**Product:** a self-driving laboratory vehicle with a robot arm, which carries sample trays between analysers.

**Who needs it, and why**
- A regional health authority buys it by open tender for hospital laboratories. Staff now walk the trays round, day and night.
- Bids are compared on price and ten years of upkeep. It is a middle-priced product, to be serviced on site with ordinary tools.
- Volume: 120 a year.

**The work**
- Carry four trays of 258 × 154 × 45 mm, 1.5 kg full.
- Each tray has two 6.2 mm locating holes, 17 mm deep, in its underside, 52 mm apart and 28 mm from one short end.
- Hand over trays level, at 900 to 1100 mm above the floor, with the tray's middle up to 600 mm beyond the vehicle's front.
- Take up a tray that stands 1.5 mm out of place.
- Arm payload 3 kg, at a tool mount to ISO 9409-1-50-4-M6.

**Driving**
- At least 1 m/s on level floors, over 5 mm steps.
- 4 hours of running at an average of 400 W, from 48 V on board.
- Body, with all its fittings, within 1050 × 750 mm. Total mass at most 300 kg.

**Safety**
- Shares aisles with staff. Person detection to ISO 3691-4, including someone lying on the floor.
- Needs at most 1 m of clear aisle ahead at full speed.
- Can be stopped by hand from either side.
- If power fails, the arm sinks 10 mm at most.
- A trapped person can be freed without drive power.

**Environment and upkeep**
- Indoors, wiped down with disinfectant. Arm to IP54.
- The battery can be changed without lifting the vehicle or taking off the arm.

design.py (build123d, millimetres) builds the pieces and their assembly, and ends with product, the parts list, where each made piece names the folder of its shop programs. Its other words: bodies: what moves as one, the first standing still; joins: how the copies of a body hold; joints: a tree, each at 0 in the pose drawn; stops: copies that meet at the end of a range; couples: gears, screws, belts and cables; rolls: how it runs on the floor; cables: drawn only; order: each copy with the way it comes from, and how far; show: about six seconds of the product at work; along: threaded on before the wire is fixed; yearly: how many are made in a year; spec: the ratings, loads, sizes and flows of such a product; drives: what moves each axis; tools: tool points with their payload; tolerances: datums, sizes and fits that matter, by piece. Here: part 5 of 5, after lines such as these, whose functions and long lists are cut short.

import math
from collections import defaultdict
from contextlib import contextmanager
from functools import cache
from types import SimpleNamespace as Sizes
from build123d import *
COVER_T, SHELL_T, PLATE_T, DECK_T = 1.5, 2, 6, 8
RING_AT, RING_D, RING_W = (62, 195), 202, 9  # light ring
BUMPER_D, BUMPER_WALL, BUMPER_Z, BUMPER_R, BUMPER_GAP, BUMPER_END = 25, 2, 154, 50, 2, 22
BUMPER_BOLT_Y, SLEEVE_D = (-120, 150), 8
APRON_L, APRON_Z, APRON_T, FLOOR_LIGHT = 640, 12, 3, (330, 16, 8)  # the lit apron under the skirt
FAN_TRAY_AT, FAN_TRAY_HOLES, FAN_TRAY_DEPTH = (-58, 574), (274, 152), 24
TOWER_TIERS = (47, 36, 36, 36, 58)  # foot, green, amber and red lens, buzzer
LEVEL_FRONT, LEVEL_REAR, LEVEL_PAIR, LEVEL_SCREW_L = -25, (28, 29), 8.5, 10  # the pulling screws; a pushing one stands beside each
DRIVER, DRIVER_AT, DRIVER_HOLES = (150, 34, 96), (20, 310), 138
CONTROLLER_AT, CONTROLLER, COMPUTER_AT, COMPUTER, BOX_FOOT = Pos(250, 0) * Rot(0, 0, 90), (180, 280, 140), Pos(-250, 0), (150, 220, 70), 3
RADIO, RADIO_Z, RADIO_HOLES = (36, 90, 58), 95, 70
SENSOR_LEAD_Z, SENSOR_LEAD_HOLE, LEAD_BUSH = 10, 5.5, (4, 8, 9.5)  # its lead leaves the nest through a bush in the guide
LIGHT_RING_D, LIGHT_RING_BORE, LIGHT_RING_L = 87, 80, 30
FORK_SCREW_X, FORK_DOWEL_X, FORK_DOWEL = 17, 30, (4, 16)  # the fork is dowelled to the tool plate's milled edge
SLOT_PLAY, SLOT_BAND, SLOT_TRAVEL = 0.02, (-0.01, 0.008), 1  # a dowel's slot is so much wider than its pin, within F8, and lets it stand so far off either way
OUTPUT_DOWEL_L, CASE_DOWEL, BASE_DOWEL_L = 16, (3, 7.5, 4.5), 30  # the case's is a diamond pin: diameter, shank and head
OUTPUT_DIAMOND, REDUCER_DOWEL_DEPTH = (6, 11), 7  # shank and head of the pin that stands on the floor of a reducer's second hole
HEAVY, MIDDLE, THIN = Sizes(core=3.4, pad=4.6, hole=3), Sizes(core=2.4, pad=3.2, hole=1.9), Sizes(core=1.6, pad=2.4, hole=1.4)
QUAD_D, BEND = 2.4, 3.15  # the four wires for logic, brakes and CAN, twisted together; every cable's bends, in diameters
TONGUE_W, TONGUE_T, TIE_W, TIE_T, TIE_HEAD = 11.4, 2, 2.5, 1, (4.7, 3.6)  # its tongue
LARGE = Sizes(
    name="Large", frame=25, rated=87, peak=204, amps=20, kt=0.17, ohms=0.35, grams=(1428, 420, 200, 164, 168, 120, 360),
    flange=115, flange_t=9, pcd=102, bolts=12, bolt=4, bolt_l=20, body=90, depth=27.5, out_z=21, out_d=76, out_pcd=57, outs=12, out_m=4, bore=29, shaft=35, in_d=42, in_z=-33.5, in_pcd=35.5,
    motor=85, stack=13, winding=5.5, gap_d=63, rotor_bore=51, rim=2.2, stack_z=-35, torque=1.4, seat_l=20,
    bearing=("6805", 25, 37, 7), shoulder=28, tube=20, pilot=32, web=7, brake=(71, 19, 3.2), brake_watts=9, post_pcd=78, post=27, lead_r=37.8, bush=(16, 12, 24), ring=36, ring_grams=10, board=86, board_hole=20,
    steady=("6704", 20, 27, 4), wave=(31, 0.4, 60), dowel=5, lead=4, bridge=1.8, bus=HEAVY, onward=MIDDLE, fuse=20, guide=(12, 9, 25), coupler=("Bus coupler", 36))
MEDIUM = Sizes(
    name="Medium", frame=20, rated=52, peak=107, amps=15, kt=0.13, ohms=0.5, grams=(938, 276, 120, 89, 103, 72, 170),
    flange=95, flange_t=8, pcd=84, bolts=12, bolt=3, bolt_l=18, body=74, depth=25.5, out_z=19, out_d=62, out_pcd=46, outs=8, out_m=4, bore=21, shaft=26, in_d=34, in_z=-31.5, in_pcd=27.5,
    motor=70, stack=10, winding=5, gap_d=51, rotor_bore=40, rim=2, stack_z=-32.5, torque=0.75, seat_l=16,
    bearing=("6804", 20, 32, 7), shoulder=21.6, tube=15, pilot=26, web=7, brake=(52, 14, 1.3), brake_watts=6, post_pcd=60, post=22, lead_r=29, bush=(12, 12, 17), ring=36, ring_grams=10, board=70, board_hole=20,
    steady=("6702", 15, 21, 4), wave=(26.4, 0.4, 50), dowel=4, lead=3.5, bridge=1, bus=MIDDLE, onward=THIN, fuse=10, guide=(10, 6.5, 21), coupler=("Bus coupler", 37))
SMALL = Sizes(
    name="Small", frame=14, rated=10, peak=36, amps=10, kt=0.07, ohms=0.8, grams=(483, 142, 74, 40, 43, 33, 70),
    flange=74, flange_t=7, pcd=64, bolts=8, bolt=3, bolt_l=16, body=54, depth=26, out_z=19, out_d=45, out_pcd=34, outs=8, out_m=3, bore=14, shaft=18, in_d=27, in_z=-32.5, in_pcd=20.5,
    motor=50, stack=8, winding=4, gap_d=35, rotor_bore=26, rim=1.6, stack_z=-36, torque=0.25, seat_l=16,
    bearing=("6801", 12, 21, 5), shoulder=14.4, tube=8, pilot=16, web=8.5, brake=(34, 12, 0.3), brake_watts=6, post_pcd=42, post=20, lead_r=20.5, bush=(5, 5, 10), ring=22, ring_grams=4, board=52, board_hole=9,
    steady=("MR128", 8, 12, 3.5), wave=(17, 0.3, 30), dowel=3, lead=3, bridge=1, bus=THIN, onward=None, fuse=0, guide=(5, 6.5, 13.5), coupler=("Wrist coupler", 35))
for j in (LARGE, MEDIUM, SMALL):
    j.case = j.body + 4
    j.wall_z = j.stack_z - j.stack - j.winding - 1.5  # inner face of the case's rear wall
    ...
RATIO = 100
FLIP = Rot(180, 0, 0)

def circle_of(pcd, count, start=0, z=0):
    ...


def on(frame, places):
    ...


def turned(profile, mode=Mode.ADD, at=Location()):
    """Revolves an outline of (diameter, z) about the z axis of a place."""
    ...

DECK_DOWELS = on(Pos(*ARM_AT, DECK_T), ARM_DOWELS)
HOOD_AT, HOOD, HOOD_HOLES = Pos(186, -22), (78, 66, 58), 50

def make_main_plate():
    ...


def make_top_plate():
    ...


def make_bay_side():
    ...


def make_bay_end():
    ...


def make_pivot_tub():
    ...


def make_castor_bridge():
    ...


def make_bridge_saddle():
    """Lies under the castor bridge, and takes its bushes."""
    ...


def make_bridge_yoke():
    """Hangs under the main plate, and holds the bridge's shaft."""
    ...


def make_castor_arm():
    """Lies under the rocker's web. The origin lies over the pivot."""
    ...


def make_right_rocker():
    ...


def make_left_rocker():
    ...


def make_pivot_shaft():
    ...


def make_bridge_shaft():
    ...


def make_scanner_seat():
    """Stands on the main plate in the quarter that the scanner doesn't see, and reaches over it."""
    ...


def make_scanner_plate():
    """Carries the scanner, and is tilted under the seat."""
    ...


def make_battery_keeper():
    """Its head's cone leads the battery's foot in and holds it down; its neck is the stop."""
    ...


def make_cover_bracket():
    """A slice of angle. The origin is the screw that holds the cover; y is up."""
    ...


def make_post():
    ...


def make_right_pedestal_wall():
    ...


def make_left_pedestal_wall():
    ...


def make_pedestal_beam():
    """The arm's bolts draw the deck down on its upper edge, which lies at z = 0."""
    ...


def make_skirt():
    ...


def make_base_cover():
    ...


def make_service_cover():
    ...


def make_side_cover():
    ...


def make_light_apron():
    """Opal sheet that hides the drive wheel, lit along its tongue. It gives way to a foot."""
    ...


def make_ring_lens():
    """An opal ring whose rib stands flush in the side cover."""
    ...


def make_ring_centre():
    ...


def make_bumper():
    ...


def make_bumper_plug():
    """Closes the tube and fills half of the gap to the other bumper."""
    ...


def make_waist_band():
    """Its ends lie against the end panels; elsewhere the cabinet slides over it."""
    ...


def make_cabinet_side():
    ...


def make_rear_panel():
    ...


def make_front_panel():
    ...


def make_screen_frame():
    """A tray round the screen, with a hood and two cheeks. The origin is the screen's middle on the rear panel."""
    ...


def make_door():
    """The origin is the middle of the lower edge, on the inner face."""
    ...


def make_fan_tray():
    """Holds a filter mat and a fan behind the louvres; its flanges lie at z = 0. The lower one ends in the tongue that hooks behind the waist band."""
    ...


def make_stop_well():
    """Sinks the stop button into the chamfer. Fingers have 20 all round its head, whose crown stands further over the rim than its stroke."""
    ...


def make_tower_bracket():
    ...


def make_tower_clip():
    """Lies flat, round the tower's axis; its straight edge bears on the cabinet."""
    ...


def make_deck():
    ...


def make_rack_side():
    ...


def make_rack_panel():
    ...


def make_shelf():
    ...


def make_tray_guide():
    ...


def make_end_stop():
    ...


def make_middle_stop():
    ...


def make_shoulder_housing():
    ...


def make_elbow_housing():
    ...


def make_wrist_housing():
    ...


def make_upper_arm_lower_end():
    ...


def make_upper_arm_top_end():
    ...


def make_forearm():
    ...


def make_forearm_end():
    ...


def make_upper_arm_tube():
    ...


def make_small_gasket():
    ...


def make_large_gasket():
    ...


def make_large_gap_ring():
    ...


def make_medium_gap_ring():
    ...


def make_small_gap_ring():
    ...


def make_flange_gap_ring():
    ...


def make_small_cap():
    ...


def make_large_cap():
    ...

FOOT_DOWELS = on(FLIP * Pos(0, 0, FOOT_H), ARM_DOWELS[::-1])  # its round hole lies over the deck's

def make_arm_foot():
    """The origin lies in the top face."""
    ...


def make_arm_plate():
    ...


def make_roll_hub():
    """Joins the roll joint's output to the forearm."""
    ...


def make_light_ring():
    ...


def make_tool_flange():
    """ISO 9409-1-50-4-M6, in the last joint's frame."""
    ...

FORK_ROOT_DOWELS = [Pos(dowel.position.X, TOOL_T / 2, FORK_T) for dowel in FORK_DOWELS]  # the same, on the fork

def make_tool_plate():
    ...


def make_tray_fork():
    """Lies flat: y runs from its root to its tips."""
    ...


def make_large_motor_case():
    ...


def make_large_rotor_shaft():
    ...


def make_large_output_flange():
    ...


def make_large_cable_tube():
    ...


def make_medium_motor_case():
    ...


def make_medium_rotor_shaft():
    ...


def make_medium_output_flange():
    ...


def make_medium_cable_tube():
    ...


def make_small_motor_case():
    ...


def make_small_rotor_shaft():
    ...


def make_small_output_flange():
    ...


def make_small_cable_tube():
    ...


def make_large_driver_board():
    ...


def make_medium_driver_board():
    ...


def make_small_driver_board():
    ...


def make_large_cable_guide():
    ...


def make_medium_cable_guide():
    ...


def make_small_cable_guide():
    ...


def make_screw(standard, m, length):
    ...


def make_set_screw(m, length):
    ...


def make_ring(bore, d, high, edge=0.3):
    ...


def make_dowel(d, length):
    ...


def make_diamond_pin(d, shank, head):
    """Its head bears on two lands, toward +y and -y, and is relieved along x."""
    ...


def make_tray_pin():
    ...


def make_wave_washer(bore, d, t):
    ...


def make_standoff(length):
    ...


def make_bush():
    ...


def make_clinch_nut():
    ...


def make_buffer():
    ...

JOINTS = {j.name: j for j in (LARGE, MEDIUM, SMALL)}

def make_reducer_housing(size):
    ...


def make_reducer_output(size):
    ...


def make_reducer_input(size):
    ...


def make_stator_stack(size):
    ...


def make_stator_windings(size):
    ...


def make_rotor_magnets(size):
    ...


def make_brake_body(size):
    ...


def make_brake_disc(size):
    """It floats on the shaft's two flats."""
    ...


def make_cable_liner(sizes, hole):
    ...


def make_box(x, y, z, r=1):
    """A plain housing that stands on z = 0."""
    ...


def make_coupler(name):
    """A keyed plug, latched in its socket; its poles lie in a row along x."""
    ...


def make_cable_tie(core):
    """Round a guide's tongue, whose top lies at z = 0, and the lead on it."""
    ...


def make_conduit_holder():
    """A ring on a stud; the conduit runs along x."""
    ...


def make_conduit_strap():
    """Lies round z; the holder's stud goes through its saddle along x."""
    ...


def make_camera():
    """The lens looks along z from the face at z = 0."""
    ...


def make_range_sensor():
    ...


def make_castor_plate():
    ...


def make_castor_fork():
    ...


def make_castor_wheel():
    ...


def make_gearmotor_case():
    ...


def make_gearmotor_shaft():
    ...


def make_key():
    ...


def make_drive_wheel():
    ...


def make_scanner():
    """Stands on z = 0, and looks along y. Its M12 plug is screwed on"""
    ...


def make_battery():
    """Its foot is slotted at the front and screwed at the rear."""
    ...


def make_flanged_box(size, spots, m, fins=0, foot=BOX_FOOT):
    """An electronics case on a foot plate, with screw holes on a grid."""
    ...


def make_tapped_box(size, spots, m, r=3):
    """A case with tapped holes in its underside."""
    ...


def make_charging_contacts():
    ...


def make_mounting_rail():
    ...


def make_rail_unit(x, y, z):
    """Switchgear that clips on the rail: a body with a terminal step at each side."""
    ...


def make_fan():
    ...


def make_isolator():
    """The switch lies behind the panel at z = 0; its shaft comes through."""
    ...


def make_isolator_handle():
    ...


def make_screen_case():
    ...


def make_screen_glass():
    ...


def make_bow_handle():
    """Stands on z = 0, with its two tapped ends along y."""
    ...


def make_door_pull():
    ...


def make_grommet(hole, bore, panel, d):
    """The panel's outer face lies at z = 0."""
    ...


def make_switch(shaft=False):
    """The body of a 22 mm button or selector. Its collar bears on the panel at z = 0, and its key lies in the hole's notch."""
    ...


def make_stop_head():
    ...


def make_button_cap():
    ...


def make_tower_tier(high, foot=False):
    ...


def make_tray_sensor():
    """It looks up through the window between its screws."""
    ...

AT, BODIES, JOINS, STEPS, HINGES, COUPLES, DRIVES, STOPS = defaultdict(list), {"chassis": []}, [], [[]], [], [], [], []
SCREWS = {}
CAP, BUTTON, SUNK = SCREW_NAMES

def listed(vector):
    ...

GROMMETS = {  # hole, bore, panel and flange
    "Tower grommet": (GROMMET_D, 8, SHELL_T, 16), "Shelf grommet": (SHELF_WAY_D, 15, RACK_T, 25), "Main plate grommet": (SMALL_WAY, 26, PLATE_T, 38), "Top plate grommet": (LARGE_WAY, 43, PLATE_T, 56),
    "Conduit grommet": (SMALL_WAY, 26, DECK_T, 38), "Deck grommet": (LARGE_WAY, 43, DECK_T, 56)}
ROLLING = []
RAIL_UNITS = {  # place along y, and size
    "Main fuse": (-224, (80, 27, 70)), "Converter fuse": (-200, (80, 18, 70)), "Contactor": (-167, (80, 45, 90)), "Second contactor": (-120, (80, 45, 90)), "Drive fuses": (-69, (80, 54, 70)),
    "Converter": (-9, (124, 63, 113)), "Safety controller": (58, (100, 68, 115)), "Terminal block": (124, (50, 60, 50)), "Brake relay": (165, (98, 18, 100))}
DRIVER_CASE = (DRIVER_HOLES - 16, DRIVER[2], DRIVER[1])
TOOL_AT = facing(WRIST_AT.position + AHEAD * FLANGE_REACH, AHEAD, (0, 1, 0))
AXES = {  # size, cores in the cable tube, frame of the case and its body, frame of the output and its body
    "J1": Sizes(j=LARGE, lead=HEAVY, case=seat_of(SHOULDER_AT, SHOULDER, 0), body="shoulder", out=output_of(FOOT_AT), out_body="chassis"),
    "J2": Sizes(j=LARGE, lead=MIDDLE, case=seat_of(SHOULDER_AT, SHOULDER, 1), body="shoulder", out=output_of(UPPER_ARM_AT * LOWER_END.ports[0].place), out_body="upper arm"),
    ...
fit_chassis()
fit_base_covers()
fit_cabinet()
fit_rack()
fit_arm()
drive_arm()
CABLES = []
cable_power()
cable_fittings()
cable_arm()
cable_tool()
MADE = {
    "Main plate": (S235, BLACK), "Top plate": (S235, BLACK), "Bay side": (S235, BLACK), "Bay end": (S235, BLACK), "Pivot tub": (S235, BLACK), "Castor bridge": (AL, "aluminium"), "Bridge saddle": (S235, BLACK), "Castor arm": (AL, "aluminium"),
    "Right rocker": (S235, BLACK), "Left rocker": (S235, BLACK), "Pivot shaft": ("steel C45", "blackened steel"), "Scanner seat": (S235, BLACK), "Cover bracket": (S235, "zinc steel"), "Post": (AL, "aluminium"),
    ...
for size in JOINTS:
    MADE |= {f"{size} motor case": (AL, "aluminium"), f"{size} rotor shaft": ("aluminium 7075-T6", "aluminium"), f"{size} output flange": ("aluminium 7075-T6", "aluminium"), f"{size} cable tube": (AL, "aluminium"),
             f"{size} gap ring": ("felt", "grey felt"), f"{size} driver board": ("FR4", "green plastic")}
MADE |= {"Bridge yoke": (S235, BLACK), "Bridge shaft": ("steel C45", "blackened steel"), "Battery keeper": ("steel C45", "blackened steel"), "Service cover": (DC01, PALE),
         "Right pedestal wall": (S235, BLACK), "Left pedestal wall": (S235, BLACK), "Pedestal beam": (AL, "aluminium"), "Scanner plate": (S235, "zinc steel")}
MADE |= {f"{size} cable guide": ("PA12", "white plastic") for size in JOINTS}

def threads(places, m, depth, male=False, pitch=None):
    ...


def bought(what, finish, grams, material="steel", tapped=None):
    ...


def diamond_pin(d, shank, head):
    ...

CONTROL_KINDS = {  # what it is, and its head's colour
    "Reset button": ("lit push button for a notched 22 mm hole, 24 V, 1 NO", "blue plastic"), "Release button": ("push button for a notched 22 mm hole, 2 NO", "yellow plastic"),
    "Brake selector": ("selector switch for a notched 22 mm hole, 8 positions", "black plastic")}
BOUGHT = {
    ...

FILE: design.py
    "Wrist coupler": bought("latching cable connector 60 V, 6 poles of 12.5 A in two rows at 3 mm pitch, keyed plug and socket", "white plastic", 3, "PA6")}
BOUGHT |= dict.fromkeys(("Cable tie", "Heavy cable tie"), bought(f"nylon cable tie {TIE_W} x 100, cut off flush", "black plastic", 0.2, "PA6") | {"flexible": True})
BOUGHT["Button nut"] = BOUGHT["Stop button nut"]
for name, (kind, colour) in CONTROL_KINDS.items():
    BOUGHT |= {name: BOUGHT["Stop button"] | {"bought": kind}, f"{name} head": bought(kind, colour, 12 if "selector" in name else 2, "PA6")}
for size, j in JOINTS.items():
    reducer = f"strain wave reducer, high-torque hollow unit {j.frame}, {RATIO} to 1, {j.rated} N m, bore {j.bore}, with dowel holes"
    motor = f"frameless torque motor {j.motor} x {j.stack}, bore {j.rotor_bore}, {j.torque} N m, 48 V, {j.amps} A peak, {j.kt} N m/A, {j.ohms} ohm"
    brake = f"thin spring-applied brake {j.brake[2]} N m, 24 V {j.brake_watts} W, bore {j.bearing[1]} with two flats"
    BOUGHT |= {
        f"{size} reducer": bought(reducer, "grey steel", j.grams[0], "alloy steel"), f"{size} reducer output": bought(reducer, "bright steel", j.grams[1], "bearing steel", threads(circle_of(j.out_pcd, j.outs, 0, j.out_z), j.out_m, 1.5 * j.out_m)),
        f"{size} reducer input": bought(reducer, "bright steel", j.grams[2], "alloy steel", threads(on(FLIP, circle_of(j.in_pcd, 6, 0, -j.in_z)), 3, 4.5)),
        f"{size} motor stator": bought(motor, "steel", j.grams[3], "laminated silicon steel"), f"{size} motor windings": bought(motor, "copper", j.grams[4], "copper, potted"), f"{size} motor rotor": bought(motor, "nickel", j.grams[5], "steel ring with neodymium magnets"),
        f"{size} brake": bought(brake, "blackened steel", j.grams[6]), f"{size} brake disc": bought(brake, "steel", j.grams[6] // 6),
        f"{size} motor encoder ring": bought(f"magnetic encoder ring {j.ring}, bore {j.bearing[1]}, absolute", "dark grey plastic", j.ring_grams), f"{size} output encoder ring": bought(f"magnetic encoder ring {j.ring}, bore {j.tube}, absolute", "dark grey plastic", j.ring_grams + 1)}
    for name, (code, bore, d, wide) in (("bearing", j.bearing), ("tube bearing", j.steady)):
        half = bought(f"shielded thin ball bearing {code}-2Z, {bore} x {d} x {wide}", "bright steel", round((d ** 2 - bore ** 2) * wide / 470, 1), "bearing steel")
        BOUGHT |= {f"{size} {name} {ring} ring": half for ring in ("inner", "outer")}
    BOUGHT[f"{size} output dowel"] = {"bought": f"ISO2338 {j.dowel}x{OUTPUT_DOWEL_L}"}
    BOUGHT[f"{size} diamond pin"] = diamond_pin(j.dowel, *OUTPUT_DIAMOND)
    BOUGHT[f"{size} wave washer"] = bought(f"wave spring washer {j.bearing[2] - 0.4} x {j.wave[0]} x {j.wave[1]}, free height 3, {j.wave[2]} N", "bright steel", round((j.bearing[2] ** 2 - j.wave[0] ** 2) * j.wave[1] / 170, 2), "spring steel") | {"flexible": True}
    BOUGHT[f"{size} cable liner"] = bought(f"flanged plain bush {j.bush[0]} x {j.tube - 2} x {j.bush[1]}, flange {j.bush[2]}, plastic", "grey plastic", 1, "PA6")
    BOUGHT[f"{size} standoff"] = bought(f"male-female hexagon standoff M3 x {j.post} + 6", "nickel", 4, "brass", threads([Location()], 3, 6, True) + threads([Pos(0, 0, j.post)], 3, 6))
for name, (hole, bore, panel, _) in GROMMETS.items():
    BOUGHT[name] = bought(f"rubber grommet for a {hole} mm hole, {hole} x {bore}, {panel} mm panel", "black rubber", round(hole * panel / 24), "rubber") | {"flexible": True}


@cache
def make_bearing_ring(bearing, outer):
    _, bore, d, wide = bearing
    split, ball, play = bore + 0.32 * (d - bore), 0.4 * (d - bore), 0.05 * outer
    race = [(split + 2 * play, wide), (split + 2 * play, 0.7 * wide + play), (split + ball + 2 * play, 0.7 * wide + play), (split + ball + 2 * play, 0.3 * wide - play), (split + 2 * play, 0.3 * wide - play), (split + 2 * play, 0)]
    seat, edge = (d, -0.4) if outer else (bore, 0.4)
    with BuildPart() as ring:
        turned([(seat + edge, 0), (seat, 0.2), (seat, wide - 0.2), (seat + edge, wide), *race])
    return ring.part


def copies(name, piece):
    return [place * piece for place in AT[name]]


if __name__ == "__main__":
    assembly = Compound(children=[
        *copies("Main plate", make_main_plate()),  # Main plate
        *copies("Main plate grommet", make_grommet(*GROMMETS["Main plate grommet"])),  # Main plate grommet
        *copies("Pivot tub", make_pivot_tub()),  # Pivot tub
        *copies("Pivot shaft", make_pivot_shaft()),  # Pivot shaft
        *copies("Charging contacts", make_charging_contacts()),  # Charging contacts
        *copies("Scanner seat", make_scanner_seat()),  # Scanner seat
        *copies("Levelling screw", make_set_screw(4, LEVEL_SCREW_L)),  # Levelling screw
        *copies("Scanner plate", make_scanner_plate()),  # Scanner plate
        *copies("Laser scanner", make_scanner()),  # Laser scanner
        *copies("Bridge yoke", make_bridge_yoke()),  # Bridge yoke
        *copies("Bridge saddle", make_bridge_saddle()),  # Bridge saddle
        *copies("Bridge shaft", make_bridge_shaft()),  # Bridge shaft
        *copies("Castor bridge", make_castor_bridge()),  # Castor bridge
        *copies("Cover bracket", make_cover_bracket()),  # Cover bracket
        *copies("Rocker buffer", make_buffer()),  # Rocker buffer
        *copies("Castor plate", make_castor_plate()),  # Castor plate
        *copies("Castor fork", make_castor_fork()),  # Castor fork
        *copies("Castor wheel", make_castor_wheel()),  # Castor wheel
        *copies("Right rocker", make_right_rocker()),  # Right rocker
        *copies("Pivot bush", make_bush()),  # Pivot bush
        *copies("Gearmotor", make_gearmotor_case()),  # Gearmotor
        *copies("Gearmotor shaft", make_gearmotor_shaft()),  # Gearmotor shaft
        *copies("Wheel key", make_key()),  # Wheel key
        *copies("Drive wheel", make_drive_wheel()),  # Drive wheel
        *copies("Wheel washer", make_ring(6.4, 24, 1.6)),  # Wheel washer
        *copies("Castor arm", make_castor_arm()),  # Castor arm
        *copies("Pivot washer", make_ring(8.4, 30, 2)),  # Pivot washer
        *copies("Left rocker", make_left_rocker()),  # Left rocker
        *copies("Battery", make_battery()),  # Battery
        *copies("Battery keeper", make_battery_keeper()),  # Battery keeper
        *copies("Bay side", make_bay_side()),  # Bay side
        *copies("Clinch nut", make_clinch_nut()),  # Clinch nut
        *copies("Bay end", make_bay_end()),  # Bay end

        *copies("Wheel driver", make_flanged_box(DRIVER_CASE, (DRIVER_HOLES, 0), 4, 8, foot=2)),  # Wheel driver
        *copies("Skirt", make_skirt()),  # Skirt
        *copies("Top plate", make_top_plate()),  # Top plate
        *copies("Top plate grommet", make_grommet(*GROMMETS["Top plate grommet"])),  # Top plate grommet
        *copies("Post", make_post()),  # Post
        *copies("Pedestal beam", make_pedestal_beam()),  # Pedestal beam
        *copies("Right pedestal wall", make_right_pedestal_wall()),  # Right pedestal wall
        *copies("Left pedestal wall", make_left_pedestal_wall()),  # Left pedestal wall
        *copies("Mounting rail", make_mounting_rail()),  # Mounting rail
        *copies("Main fuse", make_rail_unit(*RAIL_UNITS["Main fuse"][1])),  # Main fuse
        *copies("Converter fuse", make_rail_unit(*RAIL_UNITS["Converter fuse"][1])),  # Converter fuse
        *copies("Drive fuses", make_rail_unit(*RAIL_UNITS["Drive fuses"][1])),  # Drive fuses
        *copies("Contactor", make_rail_unit(*RAIL_UNITS["Contactor"][1])),  # Contactor
        *copies("Second contactor", make_rail_unit(*RAIL_UNITS["Second contactor"][1])),  # Second contactor
        *copies("Converter", make_rail_unit(*RAIL_UNITS["Converter"][1])),  # Converter
        *copies("Safety controller", make_rail_unit(*RAIL_UNITS["Safety controller"][1])),  # Safety controller
        *copies("Terminal block", make_rail_unit(*RAIL_UNITS["Terminal block"][1])),  # Terminal block
        *copies("Brake relay", make_rail_unit(*RAIL_UNITS["Brake relay"][1])),  # Brake relay
        *copies("Arm controller", make_flanged_box(CONTROLLER, (CONTROLLER[0] - 40, CONTROLLER[1] + 16), 5)),  # Arm controller
        *copies("Computer", make_flanged_box(COMPUTER, (COMPUTER[0] - 40, COMPUTER[1] + 16), 5, 12)),  # Computer
        *copies("Base cover", make_base_cover()),  # Base cover
        *copies("Service cover", make_service_cover()),  # Service cover
        *copies("Side cover", make_side_cover()),  # Side cover
        *copies("Ring lens", make_ring_lens()),  # Ring lens
        *copies("Ring centre", make_ring_centre()),  # Ring centre
        *copies("Side LED ring", make_ring(RING_D - 2 * RING_W - 2, RING_D + 2, 2)),  # Side LED ring
        *copies("Floor light", make_box(*FLOOR_LIGHT)),  # Floor light
        *copies("Light apron", make_light_apron()),  # Light apron
        *copies("Bumper washer", make_ring(5.3, 15, BUMPER_GAP)),  # Bumper washer
        *copies("Bumper", make_bumper()),  # Bumper
        *copies("Bumper plug", make_bumper_plug()),  # Bumper plug
        *copies("Bumper sleeve", make_ring(5.3, SLEEVE_D, BUMPER_D)),  # Bumper sleeve
        *copies("Waist band", make_waist_band()),  # Waist band
        *copies("Deck", make_deck()),  # Deck
        *copies("Deck grommet", make_grommet(*GROMMETS["Deck grommet"])),  # Deck grommet
        *copies("Conduit grommet", make_grommet(*GROMMETS["Conduit grommet"])),  # Conduit grommet
        *copies("Plug hood", make_tapped_box(HOOD, (0, HOOD_HOLES), 4, 20)),  # Plug hood
        *copies("Cabinet side", make_cabinet_side()),  # Cabinet side
        *copies("Stop well", make_stop_well()),  # Stop well
        *copies("Stop button", make_switch()),  # Stop button
        *copies("Stop button head", make_stop_head()),  # Stop button head
        *copies("Stop button nut", make_ring(22, 29, 6)),  # Stop button nut
        *copies("Tower grommet", make_grommet(*GROMMETS["Tower grommet"])),  # Tower grommet
        *copies("Tower bracket", make_tower_bracket()),  # Tower bracket
        *copies("Tower foot", make_tower_tier(TOWER_TIERS[0], True)),  # Tower foot
        *copies("Tower green lens", make_tower_tier(TOWER_TIERS[1])),  # Tower green lens
        *copies("Tower amber lens", make_tower_tier(TOWER_TIERS[2])),  # Tower amber lens
        *copies("Tower red lens", make_tower_tier(TOWER_TIERS[3])),  # Tower red lens
        *copies("Tower buzzer", make_tower_tier(TOWER_TIERS[4])),  # Tower buzzer
        *copies("Tower clip", make_tower_clip()),  # Tower clip
        *copies("Rear panel", make_rear_panel()),  # Rear panel
        *copies("Screen frame", make_screen_frame()),  # Screen frame
        *copies("Touchscreen", make_screen_case()),  # Touchscreen
        *copies("Touchscreen glass", make_screen_glass()),  # Touchscreen glass
        *copies("Bow handle", make_bow_handle()),  # Bow handle
        *copies("Front panel", make_front_panel()),  # Front panel
        *copies("Isolator", make_isolator()),  # Isolator
        *copies("Isolator handle", make_isolator_handle()),  # Isolator handle
        *copies("Reset button", make_switch()),  # Reset button
        *copies("Reset button head", make_button_cap()),  # Reset button head
        *copies("Release button", make_switch()),  # Release button
        *copies("Release button head", make_button_cap()),  # Release button head
        *copies("Brake selector", make_switch(True)),  # Brake selector
        *copies("Brake selector head", make_isolator_handle()),  # Brake selector head
        *copies("Button nut", make_ring(22, 29, 6)),  # Button nut
        *copies("Door", make_door()),  # Door
        *copies("Door pull", make_door_pull()),  # Door pull
        *copies("Fan tray", make_fan_tray()),  # Fan tray
        *copies("Fan", make_fan()),  # Fan
        *copies("Filter mat", make_box(110, 110, FAN_TRAY_DEPTH - SHELL_T, 22)),  # Filter mat
        *copies("Rack side", make_rack_side()),  # Rack side
        *copies("Wireless bridge", make_tapped_box(RADIO[1:] + RADIO[:1], (RADIO_HOLES, 0), 4)),  # Wireless bridge
        *copies("Shelf", make_shelf()),  # Shelf
        *copies("Shelf grommet", make_grommet(*GROMMETS["Shelf grommet"])),  # Shelf grommet
        *copies("Tray guide", make_tray_guide()),  # Tray guide
        *copies("Lead bush", make_cable_liner(LEAD_BUSH, SENSOR_LEAD_HOLE)),  # Lead bush
        *copies("End stop", make_end_stop()),  # End stop
        *copies("Middle stop", make_middle_stop()),  # Middle stop
        *copies("Tray sensor", make_tray_sensor()),  # Tray sensor
        *copies("Rack tag", make_box(52, 50, 4, 3)),  # Rack tag
        *copies("Rack panel", make_rack_panel()),  # Rack panel
        *copies("Shoulder housing", make_shoulder_housing()),  # Shoulder housing
        *copies("Large reducer", make_reducer_housing("Large")),  # Large reducer
        *copies("Large reducer output", make_reducer_output("Large")),  # Large reducer output
        *copies("Large reducer input", make_reducer_input("Large")),  # Large reducer input
        *copies("Large rotor shaft", make_large_rotor_shaft()),  # Large rotor shaft
        *copies("Large motor rotor", make_rotor_magnets("Large")),  # Large motor rotor
        *copies("Large bearing inner ring", make_bearing_ring(LARGE.bearing, False)),  # Large bearing inner ring
        *copies("Large bearing outer ring", make_bearing_ring(LARGE.bearing, True)),  # Large bearing outer ring
        *copies("Large wave washer", make_wave_washer(LARGE.wave[0], LARGE.bearing[2] - 0.4, LARGE.wave[1])),  # Large wave washer
        *copies("Large tube bearing inner ring", make_bearing_ring(LARGE.steady, False)),  # Large tube bearing inner ring
        *copies("Large tube bearing outer ring", make_bearing_ring(LARGE.steady, True)),  # Large tube bearing outer ring
        *copies("Large motor case", make_large_motor_case()),  # Large motor case
        *copies("Case dowel", make_diamond_pin(*CASE_DOWEL)),  # Case dowel
        *copies("Large motor stator", make_stator_stack("Large")),  # Large motor stator
        *copies("Large motor windings", make_stator_windings("Large")),  # Large motor windings
        *copies("Large brake disc", make_brake_disc("Large")),  # Large brake disc
        *copies("Large brake", make_brake_body("Large")),  # Large brake
        *copies("Large standoff", make_standoff(LARGE.post)),  # Large standoff
        *copies("Large motor encoder ring", make_ring(LARGE.bearing[1], LARGE.ring, 3)),  # Large motor encoder ring
        *copies("Large output flange", make_large_output_flange()),  # Large output flange
        *copies("Large diamond pin", make_diamond_pin(LARGE.dowel, *OUTPUT_DIAMOND)),  # Large diamond pin
        *copies("Large output dowel", make_dowel(LARGE.dowel, OUTPUT_DOWEL_L)),  # Large output dowel
        *copies("Large cable tube", make_large_cable_tube()),  # Large cable tube
        *copies("Large cable liner", make_cable_liner(LARGE.bush, LARGE.tube - 2)),  # Large cable liner
        *copies("Large output encoder ring", make_ring(LARGE.tube, LARGE.ring, 3)),  # Large output encoder ring
        *copies("Large driver board", make_large_driver_board()),  # Large driver board
        *copies("Encoder reader", make_box(6, 10, 9)),  # Encoder reader
        *copies("Large cable guide", make_large_cable_guide()),  # Large cable guide
        *copies("Heavy cable tie", make_cable_tie(HEAVY.core)),  # Heavy cable tie
        *copies("Cable tie", make_cable_tie(QUAD_D)),  # Cable tie
        *copies("Bus coupler", make_coupler("Bus coupler")),  # Bus coupler
        *copies("Wrist coupler", make_coupler("Wrist coupler")),  # Wrist coupler
        *copies("Small gasket", make_small_gasket()),  # Small gasket
        *copies("Small cap", make_small_cap()),  # Small cap
        *copies("Large gap ring", make_large_gap_ring()),  # Large gap ring
        *copies("Arm foot", make_arm_foot()),  # Arm foot
        *copies("Arm plate", make_arm_plate()),  # Arm plate
        *copies("Base dowel", make_dowel(6, BASE_DOWEL_L)),  # Base dowel
        *copies("Upper arm tube", make_upper_arm_tube()),  # Upper arm tube
        *copies("Upper arm lower end", make_upper_arm_lower_end()),  # Upper arm lower end
        *copies("Upper arm top end", make_upper_arm_top_end()),  # Upper arm top end
        *copies("Conduit strap", make_conduit_strap()),  # Conduit strap
        *copies("Conduit holder", make_conduit_holder()),  # Conduit holder
        *copies("Large gasket", make_large_gasket()),  # Large gasket
        *copies("Large cap", make_large_cap()),  # Large cap
        *copies("Elbow housing", make_elbow_housing()),  # Elbow housing
        *copies("Medium reducer", make_reducer_housing("Medium")),  # Medium reducer
        *copies("Medium reducer output", make_reducer_output("Medium")),  # Medium reducer output
        *copies("Medium reducer input", make_reducer_input("Medium")),  # Medium reducer input
        *copies("Medium rotor shaft", make_medium_rotor_shaft()),  # Medium rotor shaft
        *copies("Medium motor rotor", make_rotor_magnets("Medium")),  # Medium motor rotor
        *copies("Medium bearing inner ring", make_bearing_ring(MEDIUM.bearing, False)),  # Medium bearing inner ring
        *copies("Medium bearing outer ring", make_bearing_ring(MEDIUM.bearing, True)),  # Medium bearing outer ring
        *copies("Medium wave washer", make_wave_washer(MEDIUM.wave[0], MEDIUM.bearing[2] - 0.4, MEDIUM.wave[1])),  # Medium wave washer
        *copies("Medium tube bearing inner ring", make_bearing_ring(MEDIUM.steady, False)),  # Medium tube bearing inner ring
        *copies("Medium tube bearing outer ring", make_bearing_ring(MEDIUM.steady, True)),  # Medium tube bearing outer ring
        *copies("Medium motor case", make_medium_motor_case()),  # Medium motor case
        *copies("Medium motor stator", make_stator_stack("Medium")),  # Medium motor stator
        *copies("Medium motor windings", make_stator_windings("Medium")),  # Medium motor windings
        *copies("Medium brake disc", make_brake_disc("Medium")),  # Medium brake disc
        *copies("Medium brake", make_brake_body("Medium")),  # Medium brake
        *copies("Medium standoff", make_standoff(MEDIUM.post)),  # Medium standoff
        *copies("Medium motor encoder ring", make_ring(MEDIUM.bearing[1], MEDIUM.ring, 3)),  # Medium motor encoder ring
        *copies("Medium output flange", make_medium_output_flange()),  # Medium output flange
        *copies("Medium diamond pin", make_diamond_pin(MEDIUM.dowel, *OUTPUT_DIAMOND)),  # Medium diamond pin
        *copies("Medium output dowel", make_dowel(MEDIUM.dowel, OUTPUT_DOWEL_L)),  # Medium output dowel
        *copies("Medium cable tube", make_medium_cable_tube()),  # Medium cable tube
        *copies("Medium cable liner", make_cable_liner(MEDIUM.bush, MEDIUM.tube - 2)),  # Medium cable liner
        *copies("Medium output encoder ring", make_ring(MEDIUM.tube, MEDIUM.ring, 3)),  # Medium output encoder ring
        *copies("Medium driver board", make_medium_driver_board()),  # Medium driver board
        *copies("Medium cable guide", make_medium_cable_guide()),  # Medium cable guide
        *copies("Medium gap ring", make_medium_gap_ring()),  # Medium gap ring
        *copies("Roll hub", make_roll_hub()),  # Roll hub
        *copies("Forearm", make_forearm()),  # Forearm
        *copies("Forearm end", make_forearm_end()),  # Forearm end
        *copies("Wrist housing", make_wrist_housing()),  # Wrist housing
        *copies("Small reducer", make_reducer_housing("Small")),  # Small reducer
        *copies("Small reducer output", make_reducer_output("Small")),  # Small reducer output
        *copies("Small reducer input", make_reducer_input("Small")),  # Small reducer input
        *copies("Small rotor shaft", make_small_rotor_shaft()),  # Small rotor shaft
        *copies("Small motor rotor", make_rotor_magnets("Small")),  # Small motor rotor
        *copies("Small bearing inner ring", make_bearing_ring(SMALL.bearing, False)),  # Small bearing inner ring
        *copies("Small bearing outer ring", make_bearing_ring(SMALL.bearing, True)),  # Small bearing outer ring
        *copies("Small wave washer", make_wave_washer(SMALL.wave[0], SMALL.bearing[2] - 0.4, SMALL.wave[1])),  # Small wave washer
        *copies("Small tube bearing inner ring", make_bearing_ring(SMALL.steady, False)),  # Small tube bearing inner ring
        *copies("Small tube bearing outer ring", make_bearing_ring(SMALL.steady, True)),  # Small tube bearing outer ring
        *copies("Small motor case", make_small_motor_case()),  # Small motor case
        *copies("Small motor stator", make_stator_stack("Small")),  # Small motor stator
        *copies("Small motor windings", make_stator_windings("Small")),  # Small motor windings
        *copies("Small brake disc", make_brake_disc("Small")),  # Small brake disc
        *copies("Small brake", make_brake_body("Small")),  # Small brake
        *copies("Small standoff", make_standoff(SMALL.post)),  # Small standoff
        *copies("Small motor encoder ring", make_ring(SMALL.bearing[1], SMALL.ring, 3)),  # Small motor encoder ring
        *copies("Small output flange", make_small_output_flange()),  # Small output flange
        *copies("Small diamond pin", make_diamond_pin(SMALL.dowel, *OUTPUT_DIAMOND)),  # Small diamond pin
        *copies("Small output dowel", make_dowel(SMALL.dowel, OUTPUT_DOWEL_L)),  # Small output dowel
        *copies("Small cable tube", make_small_cable_tube()),  # Small cable tube
        *copies("Small cable liner", make_cable_liner(SMALL.bush, SMALL.tube - 2)),  # Small cable liner
        *copies("Small output encoder ring", make_ring(SMALL.tube, SMALL.ring, 3)),  # Small output encoder ring
        *copies("Small driver board", make_small_driver_board()),  # Small driver board
        *copies("Small cable guide", make_small_cable_guide()),  # Small cable guide
        *copies("Small gap ring", make_small_gap_ring()),  # Small gap ring
        *copies("Light ring", make_light_ring()),  # Light ring
        *copies("Wrist LED ring", make_ring(LIGHT_RING_BORE - 3.6, LIGHT_RING_BORE - 0.1, 12)),  # Wrist LED ring
        *copies("Tool flange", make_tool_flange()),  # Tool flange
        *copies("Flange gap ring", make_flange_gap_ring()),  # Flange gap ring
        *copies("Tool plate", make_tool_plate()),  # Tool plate
        *copies("Flange dowel", make_dowel(6, 14)),  # Flange dowel
        *copies("Camera", make_camera()),  # Camera
        *copies("Fork dowel", make_dowel(*FORK_DOWEL)),  # Fork dowel
        *copies("Tray fork", make_tray_fork()),  # Tray fork
        *copies("Tray pin", make_tray_pin()),  # Tray pin
        *copies("Range sensor", make_range_sensor()),  # Range sensor
        *copies("Countersunk screw M3x8", make_screw(SUNK, 3, 8)),  # Countersunk screw M3x8
        *copies("Countersunk screw M4x8", make_screw(SUNK, 4, 8)),  # Countersunk screw M4x8
        *copies("Countersunk screw M4x12", make_screw(SUNK, 4, 12)),  # Countersunk screw M4x12
        *copies("Countersunk screw M4x16", make_screw(SUNK, 4, 16)),  # Countersunk screw M4x16
        *copies("Countersunk screw M6x20", make_screw(SUNK, 6, 20)),  # Countersunk screw M6x20
        *copies("Countersunk screw M8x25", make_screw(SUNK, 8, 25)),  # Countersunk screw M8x25
        *copies("Cap screw M3x16", make_screw(CAP, 3, 16)),  # Cap screw M3x16
        *copies("Cap screw M3x18", make_screw(CAP, 3, 18)),  # Cap screw M3x18
        *copies("Cap screw M3x20", make_screw(CAP, 3, 20)),  # Cap screw M3x20
        *copies("Cap screw M4x6", make_screw(CAP, 4, 6)),  # Cap screw M4x6
        *copies("Cap screw M4x16", make_screw(CAP, 4, 16)),  # Cap screw M4x16
        *copies("Cap screw M4x20", make_screw(CAP, 4, 20)),  # Cap screw M4x20
        *copies("Cap screw M4x30", make_screw(CAP, 4, 30)),  # Cap screw M4x30
        *copies("Cap screw M5x12", make_screw(CAP, 5, 12)),  # Cap screw M5x12
        *copies("Cap screw M5x20", make_screw(CAP, 5, 20)),  # Cap screw M5x20
        *copies("Cap screw M6x12", make_screw(CAP, 6, 12)),  # Cap screw M6x12
        *copies("Cap screw M8x16", make_screw(CAP, 8, 16)),  # Cap screw M8x16
        *copies("Cap screw M8x25", make_screw(CAP, 8, 25)),  # Cap screw M8x25
        *copies("Button screw M3x6", make_screw(BUTTON, 3, 6)),  # Button screw M3x6
        *copies("Button screw M3x12", make_screw(BUTTON, 3, 12)),  # Button screw M3x12
        *copies("Button screw M3x16", make_screw(BUTTON, 3, 16)),  # Button screw M3x16
        *copies("Button screw M4x6", make_screw(BUTTON, 4, 6)),  # Button screw M4x6
        *copies("Button screw M4x8", make_screw(BUTTON, 4, 8)),  # Button screw M4x8
        *copies("Button screw M4x10", make_screw(BUTTON, 4, 10)),  # Button screw M4x10
        *copies("Button screw M4x12", make_screw(BUTTON, 4, 12)),  # Button screw M4x12
        *copies("Button screw M4x14", make_screw(BUTTON, 4, 14)),  # Button screw M4x14
        *copies("Button screw M4x16", make_screw(BUTTON, 4, 16)),  # Button screw M4x16
        *copies("Button screw M5x6", make_screw(BUTTON, 5, 6)),  # Button screw M5x6
        *copies("Button screw M5x8", make_screw(BUTTON, 5, 8)),  # Button screw M5x8
        *copies("Button screw M5x10", make_screw(BUTTON, 5, 10)),  # Button screw M5x10
        *copies("Button screw M5x35", make_screw(BUTTON, 5, 35)),  # Button screw M5x35
        *copies("Button screw M6x10", make_screw(BUTTON, 6, 10)),  # Button screw M6x10
        *copies("Button screw M6x16", make_screw(BUTTON, 6, 16)),  # Button screw M6x16
        *copies("Button screw M8x16", make_screw(BUTTON, 8, 16)),  # Button screw M8x16
        *copies("Button screw M8x20", make_screw(BUTTON, 8, 20)),  # Button screw M8x20
        *copies("Button screw M8x35", make_screw(BUTTON, 8, 35)),  # Button screw M8x35
    ])

# A full tray weighs about 1.5 kg. The fork reaches all four nests; out of the two rear ones it comes turning by 11 degrees.
WORK = [  # the six axes and the time
    ((-18.8, -8.1, 8.6, -18.1, -5.6, 1.9), 0.7),
    ((-8, -27, -42, -31, 16, 72), 0.8),
    ((-87, -19, -50, -31, 207, 77), 1.4),  # swings it level over the rack
    ((-88.6, -17.8, -33.5, -18.9, 202.7, 98.4), 0.4),
    ((-88.6, -14.4, -28.4, -13.8, 200.3, 108), 0.4),  # dips into the upper nest
    ((-88.6, -20.5, -42.1, -26.4, 204.6, 85), 0.5),
    ((-69, -52, -12, -33, 165, 82), 0.6)]  # folds for the journey

product = {
    "name": "Laboratory mobile manipulator",
    "yearly": 120,
    "pieces": {name: {"folder": name.lower().replace(" ", "_"), "material": material, "finish": finish} for name, (material, finish) in MADE.items()}
    | BOUGHT | {name: {"bought": f"{standard} M{m}x{length}"} for name, (standard, m, length) in SCREWS.items()},
    "bodies": BODIES,
    "joins": JOINS,
    "joints": HINGES,
    "stops": STOPS,
    "couples": COUPLES,
    "drives": DRIVES,
    "tools": [{"on": "Tool flange-1", "at": listed(TOOL_AT.position), "payload_kg": 3}],
    "rolls": {"along": [1, 0, 0], "wheels": ROLLING},
    "cables": CABLES,
    "tolerances": {name: {"features": [{"at": listed((slot * Pos(SLOT_TRAVEL + (d + SLOT_PLAY) / 2, 0, -d)).position), "size": list(SLOT_BAND)}]}  # the dowels' slots
                   for name, (_, slot), d in (("Deck", DECK_DOWELS, 6), ("Arm foot", FOOT_DOWELS, 6), ("Tray fork", FORK_ROOT_DOWELS, FORK_DOWEL[0]))},
    "order": STEPS[0],
    "show": [{"light": True, "seconds": 0.2}, *({"move": dict(zip(AXES, angles)), "seconds": seconds} for angles, seconds in WORK), {"move": {"roll": 600}, "seconds": 1.3}],
    "spec": {"grams": 225000, "volts": 48, "watts": 400, "run_hours": 4},
}
